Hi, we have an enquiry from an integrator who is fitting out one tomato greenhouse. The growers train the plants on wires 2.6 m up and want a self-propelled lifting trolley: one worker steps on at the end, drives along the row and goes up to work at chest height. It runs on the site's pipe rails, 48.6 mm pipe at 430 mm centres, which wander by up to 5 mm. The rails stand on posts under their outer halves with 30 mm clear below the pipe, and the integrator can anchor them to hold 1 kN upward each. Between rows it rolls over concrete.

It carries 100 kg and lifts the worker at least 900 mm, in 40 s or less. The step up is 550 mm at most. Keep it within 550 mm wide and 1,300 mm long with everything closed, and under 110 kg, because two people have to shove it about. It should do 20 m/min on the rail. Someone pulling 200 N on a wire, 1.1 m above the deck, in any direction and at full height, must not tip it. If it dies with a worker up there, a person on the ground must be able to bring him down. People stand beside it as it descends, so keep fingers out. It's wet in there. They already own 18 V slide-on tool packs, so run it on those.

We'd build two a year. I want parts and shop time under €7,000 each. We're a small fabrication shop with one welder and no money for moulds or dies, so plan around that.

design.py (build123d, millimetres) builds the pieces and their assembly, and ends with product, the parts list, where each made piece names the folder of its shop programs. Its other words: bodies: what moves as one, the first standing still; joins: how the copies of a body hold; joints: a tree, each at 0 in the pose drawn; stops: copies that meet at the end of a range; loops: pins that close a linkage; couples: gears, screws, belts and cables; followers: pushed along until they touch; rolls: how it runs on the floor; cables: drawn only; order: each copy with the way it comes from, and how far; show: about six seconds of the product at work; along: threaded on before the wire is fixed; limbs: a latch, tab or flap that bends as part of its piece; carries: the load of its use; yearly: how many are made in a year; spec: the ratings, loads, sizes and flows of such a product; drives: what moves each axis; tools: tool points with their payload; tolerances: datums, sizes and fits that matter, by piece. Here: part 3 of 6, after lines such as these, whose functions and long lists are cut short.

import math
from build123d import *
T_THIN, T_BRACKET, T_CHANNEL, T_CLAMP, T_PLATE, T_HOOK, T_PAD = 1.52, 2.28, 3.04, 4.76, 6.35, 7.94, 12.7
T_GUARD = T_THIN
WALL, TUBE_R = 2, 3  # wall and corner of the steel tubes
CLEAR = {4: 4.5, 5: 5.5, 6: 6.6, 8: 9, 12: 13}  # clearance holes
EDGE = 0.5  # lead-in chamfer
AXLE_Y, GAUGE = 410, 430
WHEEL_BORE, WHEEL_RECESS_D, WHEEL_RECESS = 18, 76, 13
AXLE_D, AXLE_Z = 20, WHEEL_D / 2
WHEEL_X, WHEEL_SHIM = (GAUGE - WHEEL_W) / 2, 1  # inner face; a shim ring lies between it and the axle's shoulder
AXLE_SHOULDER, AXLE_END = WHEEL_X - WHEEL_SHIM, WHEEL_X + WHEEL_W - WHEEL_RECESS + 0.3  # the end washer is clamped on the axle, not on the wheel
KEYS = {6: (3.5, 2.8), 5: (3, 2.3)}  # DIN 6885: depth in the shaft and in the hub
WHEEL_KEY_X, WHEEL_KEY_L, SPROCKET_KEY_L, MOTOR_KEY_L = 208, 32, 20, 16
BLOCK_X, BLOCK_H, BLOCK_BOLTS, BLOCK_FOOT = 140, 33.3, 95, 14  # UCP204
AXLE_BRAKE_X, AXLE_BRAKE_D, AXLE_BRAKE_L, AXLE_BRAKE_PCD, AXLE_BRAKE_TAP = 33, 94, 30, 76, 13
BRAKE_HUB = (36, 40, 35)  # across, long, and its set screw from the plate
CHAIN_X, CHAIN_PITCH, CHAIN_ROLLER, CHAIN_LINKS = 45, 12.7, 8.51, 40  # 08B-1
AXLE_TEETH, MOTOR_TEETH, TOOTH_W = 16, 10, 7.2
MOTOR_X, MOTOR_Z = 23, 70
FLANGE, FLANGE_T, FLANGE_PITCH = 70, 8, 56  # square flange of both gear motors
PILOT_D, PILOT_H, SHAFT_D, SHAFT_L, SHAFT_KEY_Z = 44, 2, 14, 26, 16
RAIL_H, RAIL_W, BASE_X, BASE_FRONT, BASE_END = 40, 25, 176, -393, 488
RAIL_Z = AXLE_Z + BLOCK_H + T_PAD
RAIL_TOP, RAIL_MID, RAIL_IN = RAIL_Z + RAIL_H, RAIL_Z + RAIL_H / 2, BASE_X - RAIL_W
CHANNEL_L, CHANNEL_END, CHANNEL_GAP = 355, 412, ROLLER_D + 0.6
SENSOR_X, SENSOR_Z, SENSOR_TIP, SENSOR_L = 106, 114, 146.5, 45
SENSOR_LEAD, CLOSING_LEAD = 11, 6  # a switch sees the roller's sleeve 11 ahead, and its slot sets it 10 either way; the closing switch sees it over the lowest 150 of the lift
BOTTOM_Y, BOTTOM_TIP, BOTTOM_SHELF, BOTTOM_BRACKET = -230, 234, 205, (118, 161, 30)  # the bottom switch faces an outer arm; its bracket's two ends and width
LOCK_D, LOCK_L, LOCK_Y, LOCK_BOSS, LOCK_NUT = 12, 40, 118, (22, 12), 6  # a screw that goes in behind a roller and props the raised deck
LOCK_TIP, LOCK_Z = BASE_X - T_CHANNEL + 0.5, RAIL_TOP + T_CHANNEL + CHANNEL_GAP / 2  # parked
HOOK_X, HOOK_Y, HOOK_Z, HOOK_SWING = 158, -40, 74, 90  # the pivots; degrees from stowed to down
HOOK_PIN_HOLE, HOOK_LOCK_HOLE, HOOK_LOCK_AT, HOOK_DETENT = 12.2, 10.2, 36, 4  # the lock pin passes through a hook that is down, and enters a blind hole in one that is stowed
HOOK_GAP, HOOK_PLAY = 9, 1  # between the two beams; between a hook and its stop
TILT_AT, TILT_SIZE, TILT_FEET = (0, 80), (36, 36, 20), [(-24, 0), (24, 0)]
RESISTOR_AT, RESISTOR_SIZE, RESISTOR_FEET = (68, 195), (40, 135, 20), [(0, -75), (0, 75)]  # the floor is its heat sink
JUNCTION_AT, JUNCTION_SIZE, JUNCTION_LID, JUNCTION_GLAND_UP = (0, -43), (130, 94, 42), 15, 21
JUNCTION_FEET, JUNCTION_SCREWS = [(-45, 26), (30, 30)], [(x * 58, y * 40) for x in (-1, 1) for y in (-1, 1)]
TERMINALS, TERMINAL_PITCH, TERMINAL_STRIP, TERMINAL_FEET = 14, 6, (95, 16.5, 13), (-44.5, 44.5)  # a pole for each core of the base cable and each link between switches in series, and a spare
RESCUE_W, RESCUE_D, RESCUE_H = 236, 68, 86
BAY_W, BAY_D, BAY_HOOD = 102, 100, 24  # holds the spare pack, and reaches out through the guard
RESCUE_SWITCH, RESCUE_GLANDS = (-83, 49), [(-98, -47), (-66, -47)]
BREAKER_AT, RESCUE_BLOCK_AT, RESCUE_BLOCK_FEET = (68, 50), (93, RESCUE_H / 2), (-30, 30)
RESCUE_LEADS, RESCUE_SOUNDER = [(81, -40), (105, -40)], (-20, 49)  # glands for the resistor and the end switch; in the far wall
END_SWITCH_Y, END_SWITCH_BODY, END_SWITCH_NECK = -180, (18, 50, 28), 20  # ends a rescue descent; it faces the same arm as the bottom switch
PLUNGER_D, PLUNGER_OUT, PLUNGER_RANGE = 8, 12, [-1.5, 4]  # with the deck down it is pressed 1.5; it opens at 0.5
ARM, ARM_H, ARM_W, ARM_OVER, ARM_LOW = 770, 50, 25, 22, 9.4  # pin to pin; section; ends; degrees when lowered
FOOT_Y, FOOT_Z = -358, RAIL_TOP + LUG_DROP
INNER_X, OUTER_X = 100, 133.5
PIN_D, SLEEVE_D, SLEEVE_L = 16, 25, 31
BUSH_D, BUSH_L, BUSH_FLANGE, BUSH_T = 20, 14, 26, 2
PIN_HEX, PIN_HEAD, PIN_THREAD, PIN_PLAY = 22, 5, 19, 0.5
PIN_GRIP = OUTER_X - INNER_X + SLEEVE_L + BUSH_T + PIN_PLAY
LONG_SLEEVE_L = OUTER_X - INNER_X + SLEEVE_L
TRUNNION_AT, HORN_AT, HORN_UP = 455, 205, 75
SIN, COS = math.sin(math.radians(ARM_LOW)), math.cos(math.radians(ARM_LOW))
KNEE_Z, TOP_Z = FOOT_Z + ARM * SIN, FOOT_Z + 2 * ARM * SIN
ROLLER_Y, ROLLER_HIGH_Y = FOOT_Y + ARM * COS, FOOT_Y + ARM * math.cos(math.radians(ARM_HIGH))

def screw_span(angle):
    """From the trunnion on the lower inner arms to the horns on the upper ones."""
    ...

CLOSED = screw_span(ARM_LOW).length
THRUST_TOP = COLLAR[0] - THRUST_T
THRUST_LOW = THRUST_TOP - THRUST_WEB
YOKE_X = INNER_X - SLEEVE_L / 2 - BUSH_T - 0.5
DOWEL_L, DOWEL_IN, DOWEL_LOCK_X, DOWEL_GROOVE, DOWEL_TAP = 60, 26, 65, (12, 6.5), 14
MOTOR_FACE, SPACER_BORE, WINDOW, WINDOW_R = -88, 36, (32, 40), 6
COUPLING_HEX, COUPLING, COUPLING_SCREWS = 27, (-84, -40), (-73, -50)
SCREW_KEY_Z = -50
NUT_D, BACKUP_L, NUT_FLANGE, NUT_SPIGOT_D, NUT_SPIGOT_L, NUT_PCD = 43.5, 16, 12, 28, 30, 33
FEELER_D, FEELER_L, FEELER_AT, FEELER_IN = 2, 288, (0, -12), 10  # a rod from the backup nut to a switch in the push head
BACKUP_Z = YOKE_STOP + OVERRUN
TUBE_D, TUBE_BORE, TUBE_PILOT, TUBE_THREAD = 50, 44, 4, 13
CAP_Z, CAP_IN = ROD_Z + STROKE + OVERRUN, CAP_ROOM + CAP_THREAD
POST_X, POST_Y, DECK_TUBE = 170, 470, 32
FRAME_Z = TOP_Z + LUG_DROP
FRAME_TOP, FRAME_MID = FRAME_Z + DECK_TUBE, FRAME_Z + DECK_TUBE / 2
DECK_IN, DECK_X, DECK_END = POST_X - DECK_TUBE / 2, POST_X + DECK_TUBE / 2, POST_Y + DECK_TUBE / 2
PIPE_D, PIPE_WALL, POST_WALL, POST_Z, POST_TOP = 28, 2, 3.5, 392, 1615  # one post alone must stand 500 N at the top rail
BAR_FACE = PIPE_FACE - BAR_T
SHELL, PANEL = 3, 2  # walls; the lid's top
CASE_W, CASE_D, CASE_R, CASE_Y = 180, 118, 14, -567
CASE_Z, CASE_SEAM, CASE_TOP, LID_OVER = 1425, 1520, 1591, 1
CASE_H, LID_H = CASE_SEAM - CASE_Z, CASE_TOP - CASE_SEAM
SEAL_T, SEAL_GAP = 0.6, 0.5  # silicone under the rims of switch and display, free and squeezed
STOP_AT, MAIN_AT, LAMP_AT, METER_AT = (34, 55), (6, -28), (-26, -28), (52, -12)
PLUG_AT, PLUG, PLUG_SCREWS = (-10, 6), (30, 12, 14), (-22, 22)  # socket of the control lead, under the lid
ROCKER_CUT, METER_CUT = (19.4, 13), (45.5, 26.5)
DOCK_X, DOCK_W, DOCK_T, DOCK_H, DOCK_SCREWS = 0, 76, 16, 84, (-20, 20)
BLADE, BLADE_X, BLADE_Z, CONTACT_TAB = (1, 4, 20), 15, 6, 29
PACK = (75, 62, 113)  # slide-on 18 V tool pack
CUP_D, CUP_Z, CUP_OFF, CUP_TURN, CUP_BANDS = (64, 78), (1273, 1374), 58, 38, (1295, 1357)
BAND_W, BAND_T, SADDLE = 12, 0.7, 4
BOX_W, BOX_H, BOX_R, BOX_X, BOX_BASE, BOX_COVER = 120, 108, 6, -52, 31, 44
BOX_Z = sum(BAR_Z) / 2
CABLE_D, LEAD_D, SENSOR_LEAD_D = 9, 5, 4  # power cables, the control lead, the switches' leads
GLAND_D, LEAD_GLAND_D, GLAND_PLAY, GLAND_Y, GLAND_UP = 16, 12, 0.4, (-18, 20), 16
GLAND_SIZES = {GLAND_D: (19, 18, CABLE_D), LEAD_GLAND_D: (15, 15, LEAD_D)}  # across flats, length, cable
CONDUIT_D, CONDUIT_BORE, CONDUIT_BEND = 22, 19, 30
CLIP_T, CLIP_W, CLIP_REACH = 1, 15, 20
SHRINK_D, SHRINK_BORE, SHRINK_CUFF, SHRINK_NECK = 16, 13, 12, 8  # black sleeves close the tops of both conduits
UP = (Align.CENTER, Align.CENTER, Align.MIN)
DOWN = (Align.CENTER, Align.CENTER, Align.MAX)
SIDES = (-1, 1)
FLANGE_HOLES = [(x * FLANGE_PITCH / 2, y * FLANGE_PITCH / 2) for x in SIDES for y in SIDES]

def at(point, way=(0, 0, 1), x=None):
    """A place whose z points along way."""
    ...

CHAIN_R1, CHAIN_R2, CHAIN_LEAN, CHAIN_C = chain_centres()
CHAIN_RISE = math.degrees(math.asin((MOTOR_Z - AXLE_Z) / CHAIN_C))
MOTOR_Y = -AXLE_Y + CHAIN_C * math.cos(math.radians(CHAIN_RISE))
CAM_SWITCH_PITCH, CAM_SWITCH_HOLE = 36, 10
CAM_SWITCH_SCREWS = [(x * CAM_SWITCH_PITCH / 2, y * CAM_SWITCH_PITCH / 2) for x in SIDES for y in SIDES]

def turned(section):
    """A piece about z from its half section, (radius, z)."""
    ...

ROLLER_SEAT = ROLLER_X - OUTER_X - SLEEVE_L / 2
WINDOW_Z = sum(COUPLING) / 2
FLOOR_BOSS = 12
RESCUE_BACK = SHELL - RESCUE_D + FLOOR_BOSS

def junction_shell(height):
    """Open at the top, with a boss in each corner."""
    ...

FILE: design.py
def make_junction_lid():
    """Its top lies on z = 0."""
    shell = junction_shell(JUNCTION_LID)
    with BuildPart() as lid:
        add(shell)
        with Locations(*[at((x, y, 0), (0, 0, -1)) for x, y in JUNCTION_SCREWS]):
            CounterBoreHole(CLEAR[4] / 2, 9 / 2, JUNCTION_LID - SHELL)
    return lid.part


def make_terminal_strip():
    length, width, height = TERMINAL_STRIP
    with BuildPart() as strip:
        Box(length, width, height)
        with Locations((0, 0, height / 2)):
            with GridLocations(TERMINAL_PITCH, 6, TERMINALS, 2):
                Hole(4.2 / 2, 4)  # a well over each screw
            with Locations(*[(x, 0) for x in TERMINAL_FEET]):
                Hole(3.2 / 2)
    return strip.part


def make_sounder():
    return turned([(0, 2), (2, 2), (2, 4), (9, 4), (10, 3), (10, 0), (GLAND_D / 2, 0), (GLAND_D / 2, -14), (0, -14)])


def make_footed_box(size, foot, screws):
    """A small housing on z = 0, with a foot 2 thick for its screws."""
    with BuildPart() as housing:
        Box(*size, align=UP)
        fillet(housing.edges().filter_by(Axis.Z), 2)
        with BuildSketch():
            SlotCenterPoint((0, 0), screws[0], foot) if len(screws) > 1 else SlotCenterPoint(Vector(screws[0]) / 2, screws[0], foot)
            with Locations(*screws):
                Circle(CLEAR[4] / 2, mode=Mode.SUBTRACT)
        extrude(amount=2)
    return housing.part


CONTACTS = [Pos(s * BLADE_X, 2.5 - DOCK_T, BLADE_Z) * Rot(0, 0, 90 - 90 * s) for s in SIDES]


def make_dock_contact():
    """A blade for the pack, and a tab for the lead."""
    with BuildPart() as contact:
        Box(*BLADE, align=(Align.MIN, Align.CENTER, Align.MIN))
        Box(CONTACT_TAB, BLADE[1], BLADE[0], align=(Align.MIN, Align.CENTER, Align.MIN))
    return contact.part


def make_battery_dock():
    """Its back lies on y = 0; the pack slides down its two rails onto the contact blades."""
    contact = make_dock_contact()
    with BuildPart() as dock:
        Box(DOCK_W, DOCK_T, DOCK_H, align=(Align.CENTER, Align.MAX, Align.MIN))
        with BuildSketch(Plane.XY.offset(8)):
            Polygon((-26, -DOCK_T), (26, -DOCK_T), (30, 5 - DOCK_T), (-30, 5 - DOCK_T), align=None)
        extrude(amount=DOCK_H, mode=Mode.SUBTRACT)
        with Locations(*[at((x, 0, DOCK_H / 2), (0, 1, 0)) for x in DOCK_SCREWS]):
            Hole(4 / 2, 10)
        with Locations(*CONTACTS):
            add(contact, mode=Mode.SUBTRACT)
    return dock.part


def make_battery():
    with BuildPart() as pack:
        with Locations((0, -DOCK_T - 0.1, 2)):
            Box(PACK[0], PACK[1] - 5, PACK[2], align=(Align.CENTER, Align.MAX, Align.MIN))
        fillet(pack.edges(), 5)
        with BuildSketch(Plane.XY.offset(8)):
            Polygon((-25.7, -DOCK_T - 0.2), (25.7, -DOCK_T - 0.2), (29.7, 4.9 - DOCK_T), (-29.7, 4.9 - DOCK_T), align=None)
        extrude(amount=DOCK_H)
        with Locations(*CONTACTS):
            Box(BLADE[0], BLADE[1] + 1, BLADE[2] + 1, align=(Align.MIN, Align.CENTER, Align.MIN), mode=Mode.SUBTRACT)
    return pack.part


def make_power_lamp():
    return turned([(0, 2.5), (2, 2.5), (2.5, 1.5), (4.5, 1.5), (5, 1), (5, 0), (4, 0), (4, -18), (0, -18)])


def make_voltage_display():
    """It snaps into its cut-out from the front."""
    (w, h), grip = METER_CUT, PANEL + SEAL_GAP
    with BuildPart() as unit:
        Box(w + 2.5, h + 2.5, 2, align=UP)
        Box(w - 0.4, h - 0.4, 20, align=DOWN)
        with BuildSketch(Plane.XZ):
            Polygon((w / 2 - 0.3, -grip), (w / 2 + 0.5, -grip), (w / 2 - 0.3, -grip - 6), align=None)
            mirror(about=Plane.YZ)
        extrude(amount=h / 3, both=True)
    return unit.part


def make_display_gasket():
    w, h = METER_CUT
    with BuildPart() as gasket:
        Box(w + 2.5, h + 2.5, SEAL_T, align=DOWN)
        Box(w - 0.4, h - 0.4, SEAL_T, align=DOWN, mode=Mode.SUBTRACT)
    return gasket.part


def make_switch_boot():
    """Stretched over the rocker; its lip is squeezed under the switch's rim."""
    with BuildPart() as boot:
        with BuildSketch(Plane.XY.offset(-SEAL_T)):
            RectangleRounded(ROCKER_SWITCH_L + 3, ROCKER_SWITCH_W + 3, 2)
        extrude(amount=SEAL_T + 7)
        fillet(boot.edges().group_by(Axis.Z)[-1], 1.5)
        Box(ROCKER_SWITCH_L, ROCKER_SWITCH_W, 6.2, align=UP, mode=Mode.SUBTRACT)
        Box(ROCKER_SWITCH_CUT_L - 0.3, ROCKER_SWITCH_CUT_W - 0.3, SEAL_T, align=DOWN, mode=Mode.SUBTRACT)
    return boot.part


def make_gland(d):
    flats, length, cable_d = GLAND_SIZES[d]
    with BuildPart() as gland:
        with BuildSketch():
            RegularPolygon(flats / 2, 6, major_radius=False)
        extrude(amount=4)
        Cylinder(flats / 2 - 0.5, length, align=UP)
        fillet(gland.edges().group_by(Axis.Z)[-1], 2.5)
        Cylinder(d / 2, 8, align=DOWN)
        Hole(cable_d / 2 + 0.1)
    return gland.part


def make_post_plug():
    r = PIPE_D / 2 - POST_WALL
    return turned([(0, 2), (PIPE_D / 2 - 1, 2), (PIPE_D / 2, 1), (PIPE_D / 2, 0), (r, 0), (r, -11), (r - 1, -12), (r - 2.5, -12), (r - 2.5, 0), (0, 0)])


def make_hose_band():
    with BuildPart() as band:
        with BuildSketch():
            with Locations((SADDLE / 2, 0)):
                SlotCenterToCenter(SADDLE, PIPE_D + 2 * BAND_T)
                SlotCenterToCenter(SADDLE, PIPE_D, mode=Mode.SUBTRACT)
        extrude(amount=BAND_W / 2, both=True)
        with Locations(at((0, -PIPE_D / 2 - 4.4, 0), (1, 0, 0))):
            Cylinder(4.2, 18)  # worm housing
            Cylinder(4.2 - BAND_T, 18, mode=Mode.SUBTRACT)
    return band.part


def conduit_path(way):
    with BuildLine() as path:
        FilletPolyline(*way, radius=CONDUIT_BEND) if len(way) > 2 else Line(*way)
    return path.wire()


def make_conduit(way, slit=None, outside=CONDUIT_D, bore=CONDUIT_BORE):
    path = conduit_path(way)
    with BuildPart() as conduit:
        with BuildSketch(Plane(origin=way[0], z_dir=Vector(way[1]) - Vector(way[0]))):
            Circle(outside / 2)
            Circle(bore / 2, mode=Mode.SUBTRACT)
        sweep(path=path)
        if slit:  # opened along its slit where two leads turn off to the box
            with Locations((way[0][0], way[0][1], slit[0])):
                Box(CONDUIT_D, 12, slit[1] - slit[0], align=(Align.MIN, Align.CENTER, Align.MIN), mode=Mode.SUBTRACT)
    return conduit.part


def make_lead_sleeve(way):
    """Its cuff is shrunk on the conduit's mouth."""
    r, mouth, low = CONDUIT_D / 2, -SHRINK_NECK, -SHRINK_NECK - SHRINK_CUFF
    tube = make_conduit(way, outside=SHRINK_D, bore=SHRINK_BORE)
    cuff = turned([(SHRINK_BORE / 2, 0), (SHRINK_D / 2, 0), (r + 0.8, mouth + 0.5), (r + 0.8, low), (r - 0.02, low), (r - 0.02, mouth)])
    with BuildPart() as sleeve:
        add(tube)
        with Locations(way[-1]):
            add(cuff)
    return sleeve.part


def make_conduit_clip():
    """A P-clip lying on z = 0, its loop along y."""
    r = CONDUIT_D / 2
    with BuildPart() as clip:
        with BuildSketch(Plane.XZ):
            with Locations((0, r + CLIP_T)):
                Circle(r + CLIP_T)
            Rectangle(CLIP_REACH + 7, 2 * CLIP_T, align=Align.MIN)
            with Locations((0, r + CLIP_T)):
                Circle(r, mode=Mode.SUBTRACT)
        extrude(amount=CLIP_W / 2, both=True)
        with Locations((CLIP_REACH, 0, 2 * CLIP_T)):
            Hole(CLEAR[4] / 2)
    return clip.part


CABLE_UP, CABLE_APART = ARM_H / 2 + CABLE_D / 2 + 0.3, CABLE_D / 2 + 0.2


def make_cable_tie(cables=1):
    """Round an arm and the cables on its +y face."""
    with BuildPart() as tie:
        for grow, mode in ((1.2, Mode.ADD), (0, Mode.SUBTRACT)):
            with BuildSketch(Plane.YZ):
                RectangleRounded(ARM_H + 2 * grow, ARM_W + 2 * grow, TUBE_R + grow)
                with Locations((ARM_H / 2, 0)):
                    RectangleRounded(2 * (CABLE_D + 0.6 + grow), 2 * (cables * CABLE_APART + 0.1 + grow), CABLE_D / 2 + grow)
            extrude(amount=2.4, both=True, mode=mode)
    return tie.part


TUBE_LEAD = TUBE_D / 2 + SENSOR_LEAD_D / 2 + 0.2


def make_tube_tie():
    """Round the outer tube and the lead on its -y side."""
    with BuildPart() as tie:
        for grow, mode in ((1.2, Mode.ADD), (0, Mode.SUBTRACT)):
            with BuildSketch():
                Circle(TUBE_D / 2 + grow)
                SlotCenterPoint((0, -TUBE_D / 2), (0, -TUBE_LEAD), SENSOR_LEAD_D + 0.4 + 2 * grow)
            extrude(amount=2.4, both=True, mode=mode)
    return tie.part


# ======================================================================== Catalogue units
PILLOW_BLOCK_H = 33.3  # shaft height
PILLOW_BLOCK_L = 127  # length of the foot
PILLOW_BLOCK_A = 38  # width of the foot
PILLOW_BLOCK_E = 95  # bolt spacing
PILLOW_BLOCK_HOLE = 13  # bolt slot width
PILLOW_BLOCK_SLOT = 18  # bolt slot length
PILLOW_BLOCK_G = 14  # foot thickness at the bolts
PILLOW_BLOCK_TOP = 65  # height in all
PILLOW_BLOCK_BODY = 23  # width of the housing round the bearing
PILLOW_BLOCK_BORE = 20  # shaft diameter
PILLOW_BLOCK_SEAT = 47  # ball seat of the insert
PILLOW_BLOCK_B = 31  # inner ring's length
PILLOW_BLOCK_SHORT = 12.7  # inner ring from the middle to its short end
PILLOW_BLOCK_BO = 17  # insert's outer ring width
PILLOW_BLOCK_RIM = 28.2  # inner ring's outside
PILLOW_BLOCK_GRUB = 6  # two grub screws, 120 degrees apart
PILLOW_BLOCK_END = 4.8  # grub screws from the long end
GRUB_SEATS = [Rot(0, 0, turn) * at((0, 0, PILLOW_BLOCK_B - PILLOW_BLOCK_END), (1, 0, 0)) for turn in (30, 150)]

def make_pillow_block_housing():
    hub = PILLOW_BLOCK_TOP - PILLOW_BLOCK_H
    with BuildPart() as housing:
        with BuildSketch():
            RectangleRounded(PILLOW_BLOCK_L, PILLOW_BLOCK_A, 0.3 * PILLOW_BLOCK_A)
        extrude(amount=PILLOW_BLOCK_G)
        fillet(housing.edges().group_by(Axis.Z)[-1], 2)
        with BuildSketch(Plane.XZ):
            with Locations((0, PILLOW_BLOCK_H)):
                Circle(hub)
            Polygon((-1.12 * hub, 0.5 * PILLOW_BLOCK_G), (1.12 * hub, 0.5 * PILLOW_BLOCK_G), (hub, PILLOW_BLOCK_H), (-hub, PILLOW_BLOCK_H), align=None)
        extrude(amount=PILLOW_BLOCK_BODY / 2, both=True)
        split(bisect_by=Plane.XY)  # nothing hangs below the foot
        with Locations(Pos(0, 0, PILLOW_BLOCK_H) * Rot(0, 40, 0)):  # the grease nipple
            Cylinder(3.5, hub + 3, align=(Align.CENTER, Align.CENTER, Align.MIN))
            Cylinder(2.2, hub + 7, align=(Align.CENTER, Align.CENTER, Align.MIN))
        with Locations((0, 0, PILLOW_BLOCK_H)):
            Sphere(PILLOW_BLOCK_SEAT / 2 + 0.2, mode=Mode.SUBTRACT)  # the insert swivels in this seat
        with Locations((0, PILLOW_BLOCK_BODY / 2, PILLOW_BLOCK_H)):
            Box(PILLOW_BLOCK_BO + 0.6, PILLOW_BLOCK_BODY, PILLOW_BLOCK_SEAT + 0.4, mode=Mode.SUBTRACT)  # the insert goes in here, turned on edge
        Box(1.7 * hub, PILLOW_BLOCK_A - 14, 0.6 * PILLOW_BLOCK_G, mode=Mode.SUBTRACT)  # hollow below
        with BuildSketch():
            with Locations((-PILLOW_BLOCK_E / 2, 0), (PILLOW_BLOCK_E / 2, 0)):
                SlotOverall(PILLOW_BLOCK_SLOT, PILLOW_BLOCK_HOLE)
        extrude(amount=PILLOW_BLOCK_G, mode=Mode.SUBTRACT)
    return housing.part


def make_pillow_block_outer_ring():
    with BuildPart() as ring:
        Sphere(PILLOW_BLOCK_SEAT / 2)
        Cylinder(PILLOW_BLOCK_SEAT, PILLOW_BLOCK_BO, mode=Mode.INTERSECT)
        Cylinder(PILLOW_BLOCK_RIM / 2 + 0.05, PILLOW_BLOCK_BO, mode=Mode.SUBTRACT)
        with Locations((0, 0, -PILLOW_BLOCK_BO / 2), (0, 0, PILLOW_BLOCK_BO / 2)):
            Cylinder(0.2 * PILLOW_BLOCK_RIM + 0.3 * PILLOW_BLOCK_SEAT, 2.4, mode=Mode.SUBTRACT)  # the seals lie a little deep
    return Location((0, 0, PILLOW_BLOCK_H), (90, 0, 0)) * ring.part


def make_pillow_block_inner_ring():
    with BuildPart() as ring:
        Cylinder(PILLOW_BLOCK_RIM / 2, PILLOW_BLOCK_B, align=(Align.CENTER, Align.CENTER, Align.MIN))
        chamfer(ring.edges().filter_by(GeomType.CIRCLE), 0.6)
        Cylinder(PILLOW_BLOCK_BORE / 2, 3 * PILLOW_BLOCK_B, mode=Mode.SUBTRACT)
        with Locations(*GRUB_SEATS):
            Cylinder(PILLOW_BLOCK_GRUB / 2, PILLOW_BLOCK_RIM, align=UP, mode=Mode.SUBTRACT)
    return ring.part


PANEL_PUSH_BUTTON_BARREL = 16  # barrel thread, major diameter
PANEL_PUSH_BUTTON_HEAD = 18  # head diameter
PANEL_PUSH_BUTTON_HEAD_H = 2  # head height
PANEL_PUSH_BUTTON_BUTTON = 12  # button diameter
PANEL_PUSH_BUTTON_RAISE = 0.3  # how far the button stands above the head
PANEL_PUSH_BUTTON_TRAVEL = 2.5  # button travel
PANEL_PUSH_BUTTON_THREAD_L = 15  # threaded length behind the panel's front
PANEL_PUSH_BUTTON_DEPTH = 26  # depth behind the panel's front, without the tabs
PANEL_PUSH_BUTTON_TABS = [[-4.0, 0], [0, 0], [4.0, 0]]  # tabs' places, x and y
PANEL_PUSH_BUTTON_TAB_L = 7  # tab length
PANEL_PUSH_BUTTON_NUT = 18  # nut across flats
PANEL_PUSH_BUTTON_PANEL = 2  # panel thickness for which the nut is drawn
PANEL_PUSH_BUTTON_RING = []  # diameter of the light ring, on lit sizes


def make_panel_push_button_body():
    with BuildPart() as body:
        with Locations((0, 0, PANEL_PUSH_BUTTON_HEAD_H / 2)):
            Cylinder(PANEL_PUSH_BUTTON_HEAD / 2, PANEL_PUSH_BUTTON_HEAD_H)
        chamfer(body.edges().sort_by(Axis.Z)[-1], 0.8)
        with Locations((0, 0, -PANEL_PUSH_BUTTON_THREAD_L / 2)):
            Cylinder(PANEL_PUSH_BUTTON_BARREL / 2, PANEL_PUSH_BUTTON_THREAD_L)
        with Locations((0, 0, -PANEL_PUSH_BUTTON_DEPTH / 2)):
            Cylinder(PANEL_PUSH_BUTTON_BARREL / 2 - 1, PANEL_PUSH_BUTTON_DEPTH)  # plastic switch block
        with Locations(*[(x, y, -PANEL_PUSH_BUTTON_DEPTH - PANEL_PUSH_BUTTON_TAB_L / 2) for x, y in PANEL_PUSH_BUTTON_TABS]):
            Box(0.5, 2.2 if PANEL_PUSH_BUTTON_BARREL < 14 else 2.8, PANEL_PUSH_BUTTON_TAB_L)
        with Locations(*[Location((x, y, -PANEL_PUSH_BUTTON_DEPTH - PANEL_PUSH_BUTTON_TAB_L + 2), (0, 90, 0)) for x, y in PANEL_PUSH_BUTTON_TABS]):
            Cylinder(0.6, 1, mode=Mode.SUBTRACT)
        for ring in PANEL_PUSH_BUTTON_RING:  # light ring round the button
            with Locations((0, 0, PANEL_PUSH_BUTTON_HEAD_H)):
                Cylinder(ring / 2, 0.5, mode=Mode.SUBTRACT)
        with Locations((0, 0, PANEL_PUSH_BUTTON_HEAD_H - 2.6 - PANEL_PUSH_BUTTON_TRAVEL)):
            Cylinder(PANEL_PUSH_BUTTON_BUTTON / 2 + 0.1, 9, align=(Align.CENTER, Align.CENTER, Align.MIN), mode=Mode.SUBTRACT)
    return body.part


def make_panel_push_button_button():
    with BuildPart() as button:
        with Locations((0, 0, PANEL_PUSH_BUTTON_HEAD_H - 2.5)):
            Cylinder(PANEL_PUSH_BUTTON_BUTTON / 2, 2.5 + PANEL_PUSH_BUTTON_RAISE, align=(Align.CENTER, Align.CENTER, Align.MIN))
        fillet(button.edges().sort_by(Axis.Z)[-1], 0.25)
    return button.part


def make_panel_push_button_nut():
    with BuildPart() as nut:
        with BuildSketch(Plane.XY.offset(-PANEL_PUSH_BUTTON_PANEL)):
            RegularPolygon(PANEL_PUSH_BUTTON_NUT / 2, 6, major_radius=False)
            Circle(PANEL_PUSH_BUTTON_BARREL / 2 + 0.04, mode=Mode.SUBTRACT)
        extrude(amount=-3)
    return nut.part


EMERGENCY_STOP_D = 16  # threaded body in the hole
EMERGENCY_STOP_COLLAR = 20  # collar diameter
EMERGENCY_STOP_COLLAR_H = 5  # collar height
EMERGENCY_STOP_HEAD = 30  # mushroom head diameter
EMERGENCY_STOP_HEAD_H = 14  # head height
EMERGENCY_STOP_RISE = 27  # head's top above the panel, without a key
EMERGENCY_STOP_TRAVEL = 4  # travel to the latch
EMERGENCY_STOP_KEY_D = 0  # lock barrel in the head, 0 for twist release
EMERGENCY_STOP_PANEL = 2  # panel thickness that it is drawn for
EMERGENCY_STOP_MAX_PANEL = 3.5  # thickest panel
EMERGENCY_STOP_NUT = 20  # fixing ring diameter
EMERGENCY_STOP_NUT_H = 4  # fixing ring height
EMERGENCY_STOP_DEEP = 28  # depth behind the panel's front, without solder tabs
EMERGENCY_STOP_BLOCK_W = 8.8  # width of one contact block
EMERGENCY_STOP_BLOCK_L = 17.8  # length of the contact blocks
EMERGENCY_STOP_BLOCKS = 2  # contact blocks side by side
EMERGENCY_STOP_SCREW = 0  # head of a terminal screw, turned from behind (0: solder tabs)
EMERGENCY_STOP_TERM_W = 2.8  # solder tab's width (0: screw terminals)
EMERGENCY_STOP_TERM_T = 0.5  # solder tab's thickness
EMERGENCY_STOP_TERM_L = 6  # solder tab's length


def make_emergency_stop_body():
    with BuildPart() as body:
        Cylinder(EMERGENCY_STOP_COLLAR / 2, EMERGENCY_STOP_COLLAR_H, align=(Align.CENTER, Align.CENTER, Align.MIN))
        fillet(body.edges().group_by(Axis.Z)[-1], 1.2)
        Cylinder(EMERGENCY_STOP_D / 2, EMERGENCY_STOP_MAX_PANEL + EMERGENCY_STOP_NUT_H + 2, rotation=(180, 0, 0), align=(Align.CENTER, Align.CENTER, Align.MIN))
        with Locations((0, 0, EMERGENCY_STOP_COLLAR_H)):
            Cylinder(0.41 * EMERGENCY_STOP_D + 0.15, 2 * EMERGENCY_STOP_TRAVEL + 2, mode=Mode.SUBTRACT)  # the head's stem slides here
    return body.part


def make_emergency_stop_head():
    with BuildPart() as head:
        with Locations((0, 0, EMERGENCY_STOP_RISE - EMERGENCY_STOP_HEAD_H / 2)):
            Cylinder(EMERGENCY_STOP_HEAD / 2, EMERGENCY_STOP_HEAD_H)
        fillet(head.edges().group_by(Axis.Z)[-1], 0.5 * EMERGENCY_STOP_HEAD_H)
        fillet(head.edges().group_by(Axis.Z)[0], 1.5)
        with Locations((0, 0, EMERGENCY_STOP_COLLAR_H - 0.8)):
            Cylinder(0.41 * EMERGENCY_STOP_D, EMERGENCY_STOP_RISE - EMERGENCY_STOP_COLLAR_H - 2, align=(Align.CENTER, Align.CENTER, Align.MIN))
        if EMERGENCY_STOP_KEY_D:
            with Locations((0, 0, EMERGENCY_STOP_RISE - 1)):
                Cylinder(EMERGENCY_STOP_KEY_D / 2, 5, align=(Align.CENTER, Align.CENTER, Align.MIN))
            with Locations((0, 0, EMERGENCY_STOP_RISE + 4)):
                Box(2, 0.55 * EMERGENCY_STOP_KEY_D, 6, mode=Mode.SUBTRACT)  # keyway
        else:
            with BuildSketch(Plane.XY.offset(EMERGENCY_STOP_RISE)):  # arrows that show the way to turn
                for a in (0, 120, 240):
                    SlotArc(CenterArc((0, 0), 0.19 * EMERGENCY_STOP_HEAD, a, 60), 0.035 * EMERGENCY_STOP_HEAD)
                    with Locations(Location((0.19 * EMERGENCY_STOP_HEAD * math.cos(math.radians(a)), 0.19 * EMERGENCY_STOP_HEAD * math.sin(math.radians(a)), 0), (0, 0, a + 30))):
                        RegularPolygon(0.07 * EMERGENCY_STOP_HEAD, 3)
            extrude(amount=-0.7, mode=Mode.SUBTRACT)
    return head.part


def make_emergency_stop_nut():
    with BuildPart() as nut:
        with Locations((0, 0, -EMERGENCY_STOP_PANEL - EMERGENCY_STOP_NUT_H / 2)):
            Cylinder(EMERGENCY_STOP_NUT / 2, EMERGENCY_STOP_NUT_H)
            with PolarLocations(EMERGENCY_STOP_NUT / 2, 12):
                Cylinder(0.05 * EMERGENCY_STOP_NUT, EMERGENCY_STOP_NUT_H, mode=Mode.SUBTRACT)
            Cylinder(EMERGENCY_STOP_D / 2, EMERGENCY_STOP_NUT_H, mode=Mode.SUBTRACT)
    return nut.part


def make_emergency_stop_contacts():
    top = -EMERGENCY_STOP_MAX_PANEL - EMERGENCY_STOP_NUT_H - 2
    with BuildPart() as contacts:
        with Locations((0, 0, top - 3)):
            Box(EMERGENCY_STOP_COLLAR, EMERGENCY_STOP_COLLAR, 6)  # coupling on the body's end
        fillet(contacts.edges().filter_by(Axis.Z), 2)
        with Locations((0, 0, (top - 6 - EMERGENCY_STOP_DEEP) / 2)):
            with GridLocations(EMERGENCY_STOP_BLOCK_W, 0, EMERGENCY_STOP_BLOCKS, 1):
                Box(EMERGENCY_STOP_BLOCK_W - 0.3, EMERGENCY_STOP_BLOCK_L, EMERGENCY_STOP_DEEP + top - 6)
        if EMERGENCY_STOP_SCREW:
            with GridLocations(EMERGENCY_STOP_BLOCK_W, EMERGENCY_STOP_BLOCK_L, EMERGENCY_STOP_BLOCKS, 2):
                with Locations((0, 0, 8 - EMERGENCY_STOP_DEEP)):
                    Box(4.5, 12, 4.5, mode=Mode.SUBTRACT)  # the wire goes in at the block's end
            with GridLocations(EMERGENCY_STOP_BLOCK_W, EMERGENCY_STOP_BLOCK_L - 10, EMERGENCY_STOP_BLOCKS, 2):
                with Locations((0, 0, -EMERGENCY_STOP_DEEP)):
                    Cylinder(EMERGENCY_STOP_SCREW / 2 + 0.5, 6, mode=Mode.SUBTRACT)
                with Locations((0, 0, 2.2 - EMERGENCY_STOP_DEEP)):
                    Cylinder(EMERGENCY_STOP_SCREW / 2, 2.4)  # terminal screw, sunk
                with Locations((0, 0, 1 - EMERGENCY_STOP_DEEP)):
                    Box(EMERGENCY_STOP_SCREW, 1, 1.6, mode=Mode.SUBTRACT)
        else:
            with Locations((0, 0, -EMERGENCY_STOP_DEEP - EMERGENCY_STOP_TERM_L / 2)):
                with GridLocations(EMERGENCY_STOP_BLOCK_W, EMERGENCY_STOP_BLOCK_L - 1.6 * EMERGENCY_STOP_TERM_W, EMERGENCY_STOP_BLOCKS, 2):
                    Box(EMERGENCY_STOP_TERM_W, EMERGENCY_STOP_TERM_T, EMERGENCY_STOP_TERM_L)
    return contacts.part


ROCKER_SWITCH_L = 21  # rim length, in front of the panel
ROCKER_SWITCH_W = 15  # rim width
ROCKER_SWITCH_RIM = 2  # rim thickness
ROCKER_SWITCH_CUT_L = 19.2  # cut-out length
ROCKER_SWITCH_CUT_W = 13  # cut-out width
ROCKER_SWITCH_PANEL_MIN = 0.8  # thinnest panel
ROCKER_SWITCH_PANEL_MAX = 2.5  # thickest panel
ROCKER_SWITCH_DEPTH = 12.5  # body depth behind the panel's front, without the tabs
ROCKER_SWITCH_TILT = 10  # tilt of the rocker to either side
ROCKER_SWITCH_TAB_W = 4.8  # width of the push-on tabs
ROCKER_SWITCH_TAB_L = 7.5  # length of the tabs
ROCKER_SWITCH_TABS = [[0, 0], [7, 0]]  # tabs' places, x and y


def make_rocker_switch_housing():
    with BuildPart() as housing:
        with Locations((0, 0, ROCKER_SWITCH_RIM / 2)):
            Box(ROCKER_SWITCH_L, ROCKER_SWITCH_W, ROCKER_SWITCH_RIM)
        fillet(housing.edges().filter_by(Axis.Z), 1)
        chamfer(housing.faces().sort_by(Axis.Z)[-1].edges(), 0.5)
        with Locations((0, 0, -ROCKER_SWITCH_DEPTH / 2)):
            Box(ROCKER_SWITCH_CUT_L - 0.3, ROCKER_SWITCH_CUT_W - 0.3, ROCKER_SWITCH_DEPTH)
        with BuildSketch(Plane.XZ):  # snap wedges at both ends; their slopes take every panel thickness
            end = ROCKER_SWITCH_CUT_L / 2 - 0.2
            Polygon((end, -ROCKER_SWITCH_PANEL_MIN), (end + 0.75, -ROCKER_SWITCH_PANEL_MAX - 0.4), (end, -ROCKER_SWITCH_DEPTH * 0.65), align=None)
            mirror(about=Plane.YZ)
        extrude(amount=ROCKER_SWITCH_CUT_W * 0.22, both=True)
        with Locations((0, 0, -2.5 - ROCKER_SWITCH_L / 10)):  # well for the rocker
            Box(ROCKER_SWITCH_CUT_L - 2.3, ROCKER_SWITCH_CUT_W - 1.7, ROCKER_SWITCH_L, align=(Align.CENTER, Align.CENTER, Align.MIN), mode=Mode.SUBTRACT)
        with Locations(Location((0, 0, ROCKER_SWITCH_RIM / 2), (90, 0, 0))):
            Cylinder(0.65, ROCKER_SWITCH_CUT_W - 0.8, mode=Mode.SUBTRACT)  # the rocker's pivots snap in here
        with Locations(*[(x, y, -ROCKER_SWITCH_DEPTH - ROCKER_SWITCH_TAB_L / 2) for x, y in ROCKER_SWITCH_TABS]):
            Box(0.8, ROCKER_SWITCH_TAB_W, ROCKER_SWITCH_TAB_L)
        with Locations(*[Location((x, y, -ROCKER_SWITCH_DEPTH - ROCKER_SWITCH_TAB_L * 0.6), (0, 90, 0)) for x, y in ROCKER_SWITCH_TABS]):
            Cylinder(ROCKER_SWITCH_TAB_W / 7, 2, mode=Mode.SUBTRACT)
    return housing.part


def make_rocker_switch_rocker():
    r, slope = ROCKER_SWITCH_CUT_L / 2 - 1.3, math.tan(math.radians(ROCKER_SWITCH_TILT))
    top = ROCKER_SWITCH_RIM / 2 + 0.3  # height of the V's bottom above the pivot
    with BuildPart() as level:
        with BuildSketch(Plane.XZ):
            Circle(r)
            Polygon((0, top), (r, top + r * slope), (r, -2), (-r, -2), (-r, top + r * slope), align=None, mode=Mode.INTERSECT)
        extrude(amount=ROCKER_SWITCH_CUT_W / 2 - 1, both=True)
        with Locations(Location((0, 0, 0), (90, 0, 0))):
            Cylinder(0.6, ROCKER_SWITCH_CUT_W - 0.9)
        with BuildSketch(Plane(Location((0.55 * r, 0, top + 0.55 * r * slope), (0, -ROCKER_SWITCH_TILT, 0)))):
            Rectangle(r * 0.4, 0.6)  # I: on
        extrude(amount=-0.2, mode=Mode.SUBTRACT)
        with BuildSketch(Plane(Location((-0.55 * r, 0, top + 0.55 * r * slope), (0, ROCKER_SWITCH_TILT, 0)))):
            Circle(r * 0.2)  # O: off
            Circle(r * 0.2 - 0.5, mode=Mode.SUBTRACT)
        extrude(amount=-0.2, mode=Mode.SUBTRACT)
    with BuildPart() as rocker:
        with Locations(Location((0, 0, ROCKER_SWITCH_RIM / 2), (0, -ROCKER_SWITCH_TILT, 0))):
            add(level.part)
    return rocker.part


GREASE_NIPPLE_D = 6  # thread, major diameter
GREASE_NIPPLE_DEEP = 5.5  # length of the thread
GREASE_NIPPLE_AF = 7  # hexagon, across flats
GREASE_NIPPLE_BODY = 3  # height of the hexagon
GREASE_NIPPLE_ANGLE = 0  # the head's lean from the thread's axis
GREASE_NIPPLE_Z = 3  # height at which the head's axis leaves the thread's
GREASE_NIPPLE_OUT = 0  # along the head's axis to its foot
GREASE_NIPPLE_HEAD = 6.5  # diameter of the head's bead, which the coupler grips


def make_grease_nipple():
    lean = math.radians(GREASE_NIPPLE_ANGLE)
    along = (math.sin(lean), 0, math.cos(lean))
    with BuildPart() as nipple:
        Cylinder(GREASE_NIPPLE_D / 2, GREASE_NIPPLE_DEEP, align=(Align.CENTER, Align.CENTER, Align.MAX))
        chamfer(nipple.edges().group_by(Axis.Z)[0], 0.6)
        with BuildSketch():
            RegularPolygon(GREASE_NIPPLE_AF / 2, 6, major_radius=False, rotation=30)  # a flat faces +x
        extrude(amount=GREASE_NIPPLE_BODY)
        with BuildSketch(Plane(origin=(0, 0, GREASE_NIPPLE_Z), x_dir=(along[2], 0, -along[0]), z_dir=(0, -1, 0))):  # half the head
            f = GREASE_NIPPLE_OUT
            Polygon((0, 0), (3, 0), (3, f), (2.45, f + 1.4), (2.45, f + 2.8), (GREASE_NIPPLE_HEAD / 2, f + 3.8), (GREASE_NIPPLE_HEAD / 2, f + 4.9), (1.6, f + 7.5), (0, f + 7.5), align=None)
        revolve(axis=Axis((0, 0, GREASE_NIPPLE_Z), along))
        with Locations(Plane(origin=(0, 0, GREASE_NIPPLE_Z), x_dir=(along[2], 0, -along[0]), z_dir=along).offset(GREASE_NIPPLE_OUT + 7.5)):
            Cylinder(1, 1, mode=Mode.SUBTRACT)
            with Locations((0, 0, -0.9)):
                Sphere(0.9)  # the ball that closes it
        with Locations((0, 0, -GREASE_NIPPLE_DEEP)):
            Cylinder(1.25, GREASE_NIPPLE_DEEP + GREASE_NIPPLE_Z, align=(Align.CENTER, Align.CENTER, Align.MIN), mode=Mode.SUBTRACT)
    return nipple.part


CAM_SWITCH_PLATE = (48, 5)  # front plate, square, and its thickness
CAM_SWITCH_BODY = 43  # switch body, square
CAM_SWITCH_BASE = 18  # depth of the indexing part behind the panel
CAM_SWITCH_STAGE, CAM_SWITCH_STAGES = 9.6, 4  # depth of a contact stage; one for each pole
CAM_SWITCH_KNOB = (29, 34, 20)  # disc, grip and height above the plate
CAM_SWITCH_STEP = 60  # degrees between deck, off and lower


def make_cam_switch_plate():
    side, thick = CAM_SWITCH_PLATE
    with BuildPart() as plate:
        with BuildSketch():
            RectangleRounded(side, side, 3)
        extrude(amount=thick)
        fillet(plate.edges().group_by(Axis.Z)[-1], 1)
        with Locations((0, 0, thick)):
            CounterBoreHole(CAM_SWITCH_HOLE / 2 - 1, CAM_SWITCH_KNOB[0] / 2 + 0.5, 1.5)
            with PolarLocations(CAM_SWITCH_KNOB[0] / 2 + 2.8, 3, 90 - CAM_SWITCH_STEP, 3 * CAM_SWITCH_STEP):
                Box(3, 1, 0.8, mode=Mode.SUBTRACT)  # a mark for each position
            with Locations(*CAM_SWITCH_SCREWS):
                CounterBoreHole(4.2 / 2, 8.2 / 2, thick / 2)
    return plate.part


def make_cam_switch_body():
    """Its front lies on z = 0."""
    with BuildPart() as body:
        with BuildSketch():
            RectangleRounded(CAM_SWITCH_BODY, CAM_SWITCH_BODY, 4)
        extrude(amount=-CAM_SWITCH_BASE - CAM_SWITCH_STAGES * CAM_SWITCH_STAGE - 2)
        with Locations(*[(0, 0, -CAM_SWITCH_BASE - (n + 0.5) * CAM_SWITCH_STAGE) for n in range(CAM_SWITCH_STAGES)]):
            with GridLocations(CAM_SWITCH_BODY / 2, CAM_SWITCH_BODY, 2, 2):
                Box(8, 4, CAM_SWITCH_STAGE - 2.6, mode=Mode.SUBTRACT)  # terminals
        Hole(CAM_SWITCH_HOLE / 2 - 2, 6)
        with Locations(*CAM_SWITCH_SCREWS):
            Hole(4 / 2, 12)
    return body.part


def make_cam_switch_knob():
    (disc, grip, high), seat = CAM_SWITCH_KNOB, CAM_SWITCH_PLATE[1] - 1.3
    with BuildPart() as knob:
        with Locations((0, 0, seat)):
            Cylinder(disc / 2, 4.6, align=UP)
        with BuildSketch(Plane.XY.offset(seat + 4.3)):
            SlotOverall(grip, 0.27 * disc, rotation=90)
        extrude(amount=high - 3, taper=3)
        fillet(knob.edges().group_by(Axis.Z)[-1], 1)
        with Locations((0, 0, seat)):
            Cylinder(CAM_SWITCH_HOLE / 2 - 2.1, seat + T_GUARD + 5.5, align=DOWN)
    return knob.part


CLEVIS_PIN_D, CLEVIS_PIN_L, CLEVIS_PIN_HEAD, CLEVIS_PIN_K = 12, 35, 20, 4  # ISO 2341 B
CLEVIS_PIN_HOLE, CLEVIS_PIN_END, CLEVIS_PIN_CHAMFER, CLEVIS_PIN_EDGE = 3.2, 5.5, 3, 1.6  # cross hole, and its distance from the end; chamfers of end and head


def make_clevis_pin():
    with BuildPart() as pin:
        Cylinder(CLEVIS_PIN_D / 2, CLEVIS_PIN_L, align=DOWN)
        end = pin.faces().sort_by(Axis.Z)[0]
        chamfer(end.edges(), 0.4 * CLEVIS_PIN_CHAMFER, CLEVIS_PIN_CHAMFER, reference=end)
        Cylinder(CLEVIS_PIN_HEAD / 2, CLEVIS_PIN_K, align=UP)
        chamfer(pin.faces().sort_by(Axis.Z)[-1].edges(), CLEVIS_PIN_EDGE)
        with Locations(at((0, 0, CLEVIS_PIN_END - CLEVIS_PIN_L), (0, 1, 0))):
            Cylinder(CLEVIS_PIN_HOLE / 2, 2 * CLEVIS_PIN_D, mode=Mode.SUBTRACT)
    return pin.part


SPLIT_PIN_D, SPLIT_PIN_L, SPLIT_PIN_C, SPLIT_PIN_B, SPLIT_PIN_A = 2.8, 20, 5.6, 6.4, 3.2  # ISO 1234: over both legs; the short leg; width and height of the eye; the long leg's extra
SPLIT_PIN_SPREAD = 3.5  # of each leg's tip


def make_split_pin():
    """As set, its legs spread behind the clevis pin."""
    gap, straight = 0.01 * SPLIT_PIN_D, CLEVIS_PIN_D + 1
    r, h = (SPLIT_PIN_C - SPLIT_PIN_D) / 2 + gap, SPLIT_PIN_B - SPLIT_PIN_C / 2
    r_foot = (h * h + gap * gap - r * r) / (2 * (r - gap))
    x, z = (r_foot + gap) * r / (r_foot + r), r_foot * h / (r_foot + r)
    with BuildPart() as pin:
        with BuildSketch() as section:  # half-round wire, the flat inside
            Circle(SPLIT_PIN_D / 2)
            with Locations((SPLIT_PIN_D - gap, 0)):
                Rectangle(2 * SPLIT_PIN_D, 2 * SPLIT_PIN_D, mode=Mode.SUBTRACT)
        with BuildLine(Plane.XZ):
            foot = TangentArc((-gap, 0), (-x, z), tangent=(0, 1))
            eye = TangentArc((-x, z), (x, z), tangent=foot % 1)
            TangentArc((x, z), (gap, 0), tangent=eye % 1)
            for side, length in ((1, SPLIT_PIN_L + SPLIT_PIN_A), (-1, SPLIT_PIN_L)):
                Line((side * gap, 0), (side * gap, -straight))
                TangentArc((side * gap, -straight), (side * SPLIT_PIN_SPREAD, 1 - length), tangent=(0, -1))
        sweep(section.sketch)
    return pin.part


INDEX_PLUNGER_D, INDEX_PLUNGER_PITCH, INDEX_PLUNGER_THREAD = 16, 1.5, 26  # the body's thread
INDEX_PLUNGER_PIN, INDEX_PLUNGER_TRAVEL = 10, 12
INDEX_PLUNGER_AF, INDEX_PLUNGER_HEX, INDEX_PLUNGER_NUT = 19, 8, (24, 8)  # its hexagon; its lock nut
INDEX_PLUNGER_SENSOR = (20, 10, 12)  # from the axis, wide and high, behind the hexagon
INDEX_PLUNGER_KNOB, INDEX_PLUNGER_KNOBH = 31, 29


def make_index_plunger_body():
    (reach, wide, high) = INDEX_PLUNGER_SENSOR
    with BuildPart() as body:
        Cylinder(INDEX_PLUNGER_D / 2, INDEX_PLUNGER_THREAD, align=DOWN)
        chamfer(body.edges().group_by(Axis.Z)[0], 0.6 * INDEX_PLUNGER_PITCH)
        with BuildSketch():
            RegularPolygon(INDEX_PLUNGER_AF / 2, 6, major_radius=False)
        extrude(amount=INDEX_PLUNGER_HEX)
        with BuildSketch(Plane.XY.offset(INDEX_PLUNGER_HEX)):
            Circle(INDEX_PLUNGER_D / 2)
            Rectangle(reach, wide, align=(Align.MIN, Align.CENTER))
        extrude(amount=high)
        Hole(INDEX_PLUNGER_PIN / 2 + 0.03)
    return body.part


def make_index_plunger_pin():
    low, r = INDEX_PLUNGER_HEX + INDEX_PLUNGER_SENSOR[2], INDEX_PLUNGER_KNOB / 2
    with BuildPart() as plunger:
        with Locations((0, 0, low)):
            Cylinder(INDEX_PLUNGER_PIN / 2, low + INDEX_PLUNGER_THREAD + INDEX_PLUNGER_TRAVEL, align=DOWN)
        chamfer(plunger.edges().group_by(Axis.Z)[0], EDGE)
        with BuildSketch(Plane.XZ):
            with BuildLine():
                neck = Spline((0.62 * r, low), (0.94 * r, low + 0.55 * INDEX_PLUNGER_KNOBH), tangents=((-0.1, 1), (1, 0.9)))
                rim = ThreePointArc(neck @ 1, (r, low + 0.65 * INDEX_PLUNGER_KNOBH), (0.93 * r, low + 0.76 * INDEX_PLUNGER_KNOBH))
                crown = Spline(rim @ 1, (0, low + INDEX_PLUNGER_KNOBH), tangents=((-0.6, 0.5), (-1, 0)))
                Polyline(crown @ 1, (0, low), neck @ 0)
            make_face()
        revolve(axis=Axis.Z)
    return plunger.part


# ======================================================================== Places
def plane(y, z, turn):
    """A place in the scissor's plane: x along an arm, z across the trolley."""
    return Plane.YZ.location * Pos(y, z, 0) * Rot(0, 0, turn)


def across(frame, along, x, up=0):
    """On a scissor frame, on both sides, z pointing outward."""
    return [frame * Pos(along, up, s * x) * Rot(0 if s > 0 else 180, 0, 0) for s in SIDES]


def moved(places, by, flip=False):
    return [p * Pos(0, 0, by) * Rot(180 * flip, 0, 0) for p in places]


LOWER_INNER, UPPER_INNER = plane(FOOT_Y, FOOT_Z, ARM_LOW), plane(FOOT_Y, KNEE_Z, ARM_LOW)
LOWER_OUTER, UPPER_OUTER = plane(FOOT_Y, KNEE_Z, -ARM_LOW), plane(FOOT_Y, TOP_Z, -ARM_LOW)
BASE_LUG, DECK_LUG = plane(FOOT_Y, FOOT_Z, 0), plane(FOOT_Y, TOP_Z, 180)
TRUNNION = (LOWER_INNER * Pos(TRUNNION_AT, 0, 0)).position
SCREW_WAY = screw_span(ARM_LOW).normalized()
UNIT = at(TRUNNION, SCREW_WAY, (1, 0, 0))
CHAIN_PLANE, CHAIN_CASE = Pos(CHAIN_X, 0, 0) * plane(-AXLE_Y, AXLE_Z, CHAIN_RISE), Pos(0, -AXLE_Y, AXLE_Z)
AXLE_TURN = 90 - math.degrees(CHAIN_LEAN)  # puts a tooth gap under the chain's first roller
MOTOR_TURN = 90 - math.degrees(CHAIN_LEAN) - (1 - CHAIN_C * math.cos(CHAIN_LEAN) / CHAIN_PITCH % 1) * 360 / MOTOR_TEETH
AXLES = [plane(-AXLE_Y, AXLE_Z, CHAIN_RISE + AXLE_TURN), plane(AXLE_Y, AXLE_Z, 90)]
TRAVEL_MOTOR = Pos(MOTOR_X, 0, 0) * plane(MOTOR_Y, MOTOR_Z, 0)
TRAVEL_SHAFT = TRAVEL_MOTOR * Rot(0, 0, CHAIN_RISE + MOTOR_TURN)
MOTOR_SPROCKET = TRAVEL_SHAFT * Pos(0, 0, CHAIN_X - MOTOR_X) * Rot(180, 0, 0)
AXLE_SPROCKET = AXLES[0] * Pos(0, 0, CHAIN_X)
AXLE_HUB, MOTOR_HUB = (40, 25, 12.5), (26, 20, 7.5)  # across, long, and its set screw from the teeth
LIFT_MOTOR, COUPLING_GUARD = UNIT * Pos(0, 0, MOTOR_FACE), UNIT * at((0, FLANGE / 2, WINDOW_Z), (0, 1, 0), (1, 0, 0))
CASE, LID = Pos(0, CASE_Y, CASE_Z), Pos(0, CASE_Y, CASE_SEAM)
DOCK = CASE * Pos(DOCK_X, CASE_D / 2 - SHELL, SHELL)
SOCKET = LID * at((*PLUG_AT, LID_H - PANEL - FLOOR_BOSS), (0, 0, -1), (1, 0, 0))
BOX = at((BOX_X, BAR_FACE, BOX_Z), (0, -1, 0), (1, 0, 0))
CUP = Pos(-POST_X, -POST_Y, 0) * Rot(0, 0, CUP_TURN)
STOP = LID * at((-CASE_W / 2 - LID_OVER, *STOP_AT), (-1, 0, 0))
JUNCTION, TILT, RESISTOR = [Pos(x, y, RAIL_Z) for x, y in (JUNCTION_AT, TILT_AT, RESISTOR_AT)]
BRAKE_PLATE = Pos(AXLE_BRAKE_X, 0, 0) * plane(AXLE_Y, AXLE_Z, 0)
AXLE_BRAKE, AXLE_BRAKE_HUB = BRAKE_PLATE * Pos(0, 0, T_PLATE), AXLES[1] * Pos(0, 0, AXLE_BRAKE_X + T_PLATE)
HOOKS = [at((s * HOOK_X, HOOK_Y, HOOK_Z), (0, -s, 0), (s, 0, 0)) for s in SIDES]
HOOK_BEAMS = [at((0, HOOK_Y + s * HOOK_GAP / 2, 0), (0, s, 0), (-s, 0, 0)) for s in SIDES]
HOOK_WASHERS = moved(HOOKS, HOOK_GAP / 2 + T_PLATE) + moved(HOOKS, -HOOK_GAP / 2 - T_PLATE, True)
HOOK_PINS = [p * Rot(0, 0, -90) for p in moved(HOOK_WASHERS[:2], 2.5)]
SPLIT_PINS = [p * at((0, CLEVIS_PIN_D / 2 + 0.5, CLEVIS_PIN_END - CLEVIS_PIN_L), (0, 1, 0), (1, 0, 0)) for p in HOOK_PINS]
HOOK_LOCKS = [p * at((0, -HOOK_LOCK_AT, -HOOK_GAP / 2 - INDEX_PLUNGER_THREAD), (0, 0, -1), (-1, 0, 0)) for p in HOOKS]
HOOK_LOCK_NUTS = moved(HOOK_LOCKS, T_PLATE - INDEX_PLUNGER_THREAD)
LOCK_PULL = round((HOOK_GAP - T_HOOK) / 2 + HOOK_DETENT, 2)  # frees a stowed hook
LOCK_HOME = round(LOCK_PULL - INDEX_PLUNGER_TRAVEL, 2)  # through a hook that is down, into the other beam
FEELER = UNIT * Pos(*FEELER_AT, BACKUP_Z + BACKUP_L - FEELER_IN)
NUT_SWITCH = FEELER * Pos(0, 0, FEELER_L)
ON_KEYWAY = Rot(0, 90, 0)
ACROSS = Rot(0, 90, 0)
CORNERS = [(x * POST_X, y * POST_Y) for y in SIDES for x in SIDES]

# Bushed sleeves: lower inner 1 to 8, upper inner 9 to 14, upper outer 15 and 16.
BUSH_SLEEVES = ([p for a in (0, ARM / 2, ARM, TRUNNION_AT) for p in across(LOWER_INNER, a, INNER_X)] + [p for a in (0, ARM / 2) for p in across(UPPER_INNER, a, INNER_X)]
                + across(UPPER_INNER, HORN_AT, INNER_X, HORN_UP) + across(UPPER_OUTER, 0, OUTER_X))
BUSHES = [p * Rot(turn, 0, 0) * Pos(0, 0, SLEEVE_L / 2) for p in BUSH_SLEEVES for turn in (0, 180)]
# Plain sleeves: base 1 and 2, lower outer 3 to 6, upper outer 7 to 10, deck 11 and 12.
PIN_SLEEVES = (across(BASE_LUG, 0, OUTER_X) + [p for a in (0, ARM / 2) for p in across(LOWER_OUTER, a, OUTER_X)]
               + [p for a in (ARM / 2, ARM) for p in across(UPPER_OUTER, a, OUTER_X)] + across(DECK_LUG, 0, INNER_X))
# Pins: foot 1 and 2, front knee 3 and 4, lower cross 5 and 6, upper cross 7 and 8, rear knee 9 and 10, deck 11 and 12.
PINS = moved(PIN_SLEEVES[:10], SLEEVE_L / 2) + moved(BUSH_SLEEVES[14:], SLEEVE_L / 2 + BUSH_T + PIN_PLAY)
ROLLER_PINS = across(LOWER_OUTER, ARM, OUTER_X + SLEEVE_L / 2) + across(UPPER_INNER, ARM, OUTER_X + SLEEVE_L / 2)
PIN_WASHERS = moved(PINS, -PIN_GRIP, True) + moved(ROLLER_PINS, -LONG_SLEEVE_L, True)
ROLLERS = moved(ROLLER_PINS, ROLLER_SEAT)
DOWELS = [UNIT * at((s * (YOKE_X - DOWEL_IN), 0, z), (s, 0, 0)) for z in (0, CLOSED) for s in SIDES]
DOWEL_LOCKS = [UNIT * Pos(s * DOWEL_LOCK_X, 0, z + DOWEL_GROOVE[0] / 2 + 12) for z in (0, CLOSED) for s in SIDES]
THRUSTS = [UNIT * Pos(0, 0, THRUST_TOP), UNIT * Pos(0, 0, THRUST_LOW) * Rot(180, 0, 0)]
WHEELS = [a * Rot(0 if s > 0 else 180, 0, 0) * Pos(0, 0, WHEEL_X) for a in AXLES for s in SIDES]
AXLE_ENDS = moved(WHEELS, AXLE_END - WHEEL_X)
WHEEL_KEYS = [p * Pos(WHEEL_BORE / 2 - KEYS[6][0], 0, WHEEL_KEY_X - WHEEL_X) * ON_KEYWAY for p in WHEELS]
MOTOR_KEYS = [p * Pos(SHAFT_D / 2 - KEYS[5][0], 0, z) * ON_KEYWAY for p, z in ((TRAVEL_SHAFT, SHAFT_KEY_Z), (LIFT_MOTOR, SHAFT_KEY_Z), (UNIT, SCREW_KEY_Z))]
HUB_SCREWS = ([p * at((-bore / 2 - 6, 0, hub[2]), (-1, 0, 0)) for p, bore, hub in ((AXLE_SPROCKET, AXLE_D, AXLE_HUB), (MOTOR_SPROCKET, SHAFT_D, MOTOR_HUB))]
              + [UNIT * at((0, SHAFT_D / 2 + 6, z), (0, 1, 0)) for z in COUPLING_SCREWS] + [AXLE_BRAKE_HUB * at((-AXLE_D / 2 - 6, 0, BRAKE_HUB[2]), (-1, 0, 0))])
BLOCKS = [at((x * BLOCK_X, y * AXLE_Y, AXLE_Z + BLOCK_H), (0, 0, -1), (0, -x, 0)) for y in SIDES for x in SIDES]
INSERTS = [p * Pos(0, PILLOW_BLOCK_SHORT, BLOCK_H) * Rot(90, 0, 0) for p in BLOCKS]
GRUB_SCREWS = [p * seat * Pos(0, 0, AXLE_D / 2 + PILLOW_BLOCK_GRUB) for p in INSERTS for seat in GRUB_SEATS]
BLOCK_WASHERS = [p * Pos(s * BLOCK_BOLTS / 2, 0, BLOCK_FOOT) for p in BLOCKS for s in SIDES]
MOTOR_SCREWS = [TRAVEL_MOTOR * at((x, y, -FLANGE_T), (0, 0, -1)) for x, y in FLANGE_HOLES]
CAP = UNIT * Pos(0, 0, CAP_Z)
LOCK = at((BASE_X, LOCK_Y, LOCK_Z), (1, 0, 0))

# Switches: closing, top, bottom.
SENSOR_BRACKETS = [Pos(SENSOR_X, y, SENSOR_Z) for y in (ROLLER_Y - CLOSING_LEAD, ROLLER_HIGH_Y - SENSOR_LEAD)] + [Pos(OUTER_X, BOTTOM_Y, BOTTOM_SHELF)]
SENSORS = moved(SENSOR_BRACKETS[:2], SENSOR_TIP - SENSOR_Z) + moved(SENSOR_BRACKETS[2:], BOTTOM_TIP - BOTTOM_SHELF)
END_BRACKET = Pos(OUTER_X, END_SWITCH_Y, BOTTOM_SHELF)
END_SWITCH = Pos(OUTER_X, END_SWITCH_Y, KNEE_Z - ((END_SWITCH_Y - FOOT_Y) * SIN + (ARM_H + PLUNGER_D) / 2) / COS + PLUNGER_D / 2 - PLUNGER_OUT)
SENSOR_NUTS = moved(SENSOR_BRACKETS + [END_BRACKET], T_CHANNEL) + moved(SENSOR_BRACKETS + [END_BRACKET], 0, True)
RESCUE = Pos(0, BASE_END, RAIL_TOP)
RESCUE_DOCK = RESCUE * at((0, SHELL - BAY_D, SHELL), (0, 1, 0), (1, 0, 0))
CAM_SWITCH, BREAKER, RESCUE_BLOCK = [RESCUE * at((x, y, z), (0, 1, 0), (-1, 0, 0)) for (x, z), y in ((RESCUE_SWITCH, T_GUARD), (BREAKER_AT, RESCUE_BACK), (RESCUE_BLOCK_AT, RESCUE_BACK))]
SOUNDER_PLACE = RESCUE * at((RESCUE_W / 2, *RESCUE_SOUNDER), (1, 0, 0))
CHANNELS = [at((s * BASE_X, CHANNEL_END - CHANNEL_L / 2, z), (-s, 0, 0), (0, 1, 0)) for z in (LOCK_Z, FRAME_Z - T_CHANNEL - CHANNEL_GAP / 2) for s in SIDES]
GUSSET_OUT = DECK_TUBE / 2 - TUBE_R - T_CHANNEL / 2
GUSSETS = ([at((x + math.copysign(GUSSET_OUT, x), y - math.copysign(DECK_TUBE / 2, y), FRAME_TOP), (-y, 0, 0), (0, -y, 0)) for x, y in CORNERS]
           + [at((s * DECK_IN, -POST_Y - GUSSET_OUT, FRAME_TOP), (0, s, 0), (-s, 0, 0)) for s in SIDES])


def upright(x, y):
    return at((x, y, 0), (0, 1, 0), (0, 0, 1))


def corner(x, y):
    """An upright angle in the corner x, y, with both legs pointing inward."""
    return at((x, y, 0), (0, -y, 0) if x * y > 0 else (-x, 0, 0), (0, 0, 1))


END_GUARD, LOWER_END_GUARD, REAR_GUARD = [at((0, y, 0), (0, -1, 0), (1, 0, 0)) for y in (-BASE_END, BASE_FRONT, BASE_END + T_GUARD)]
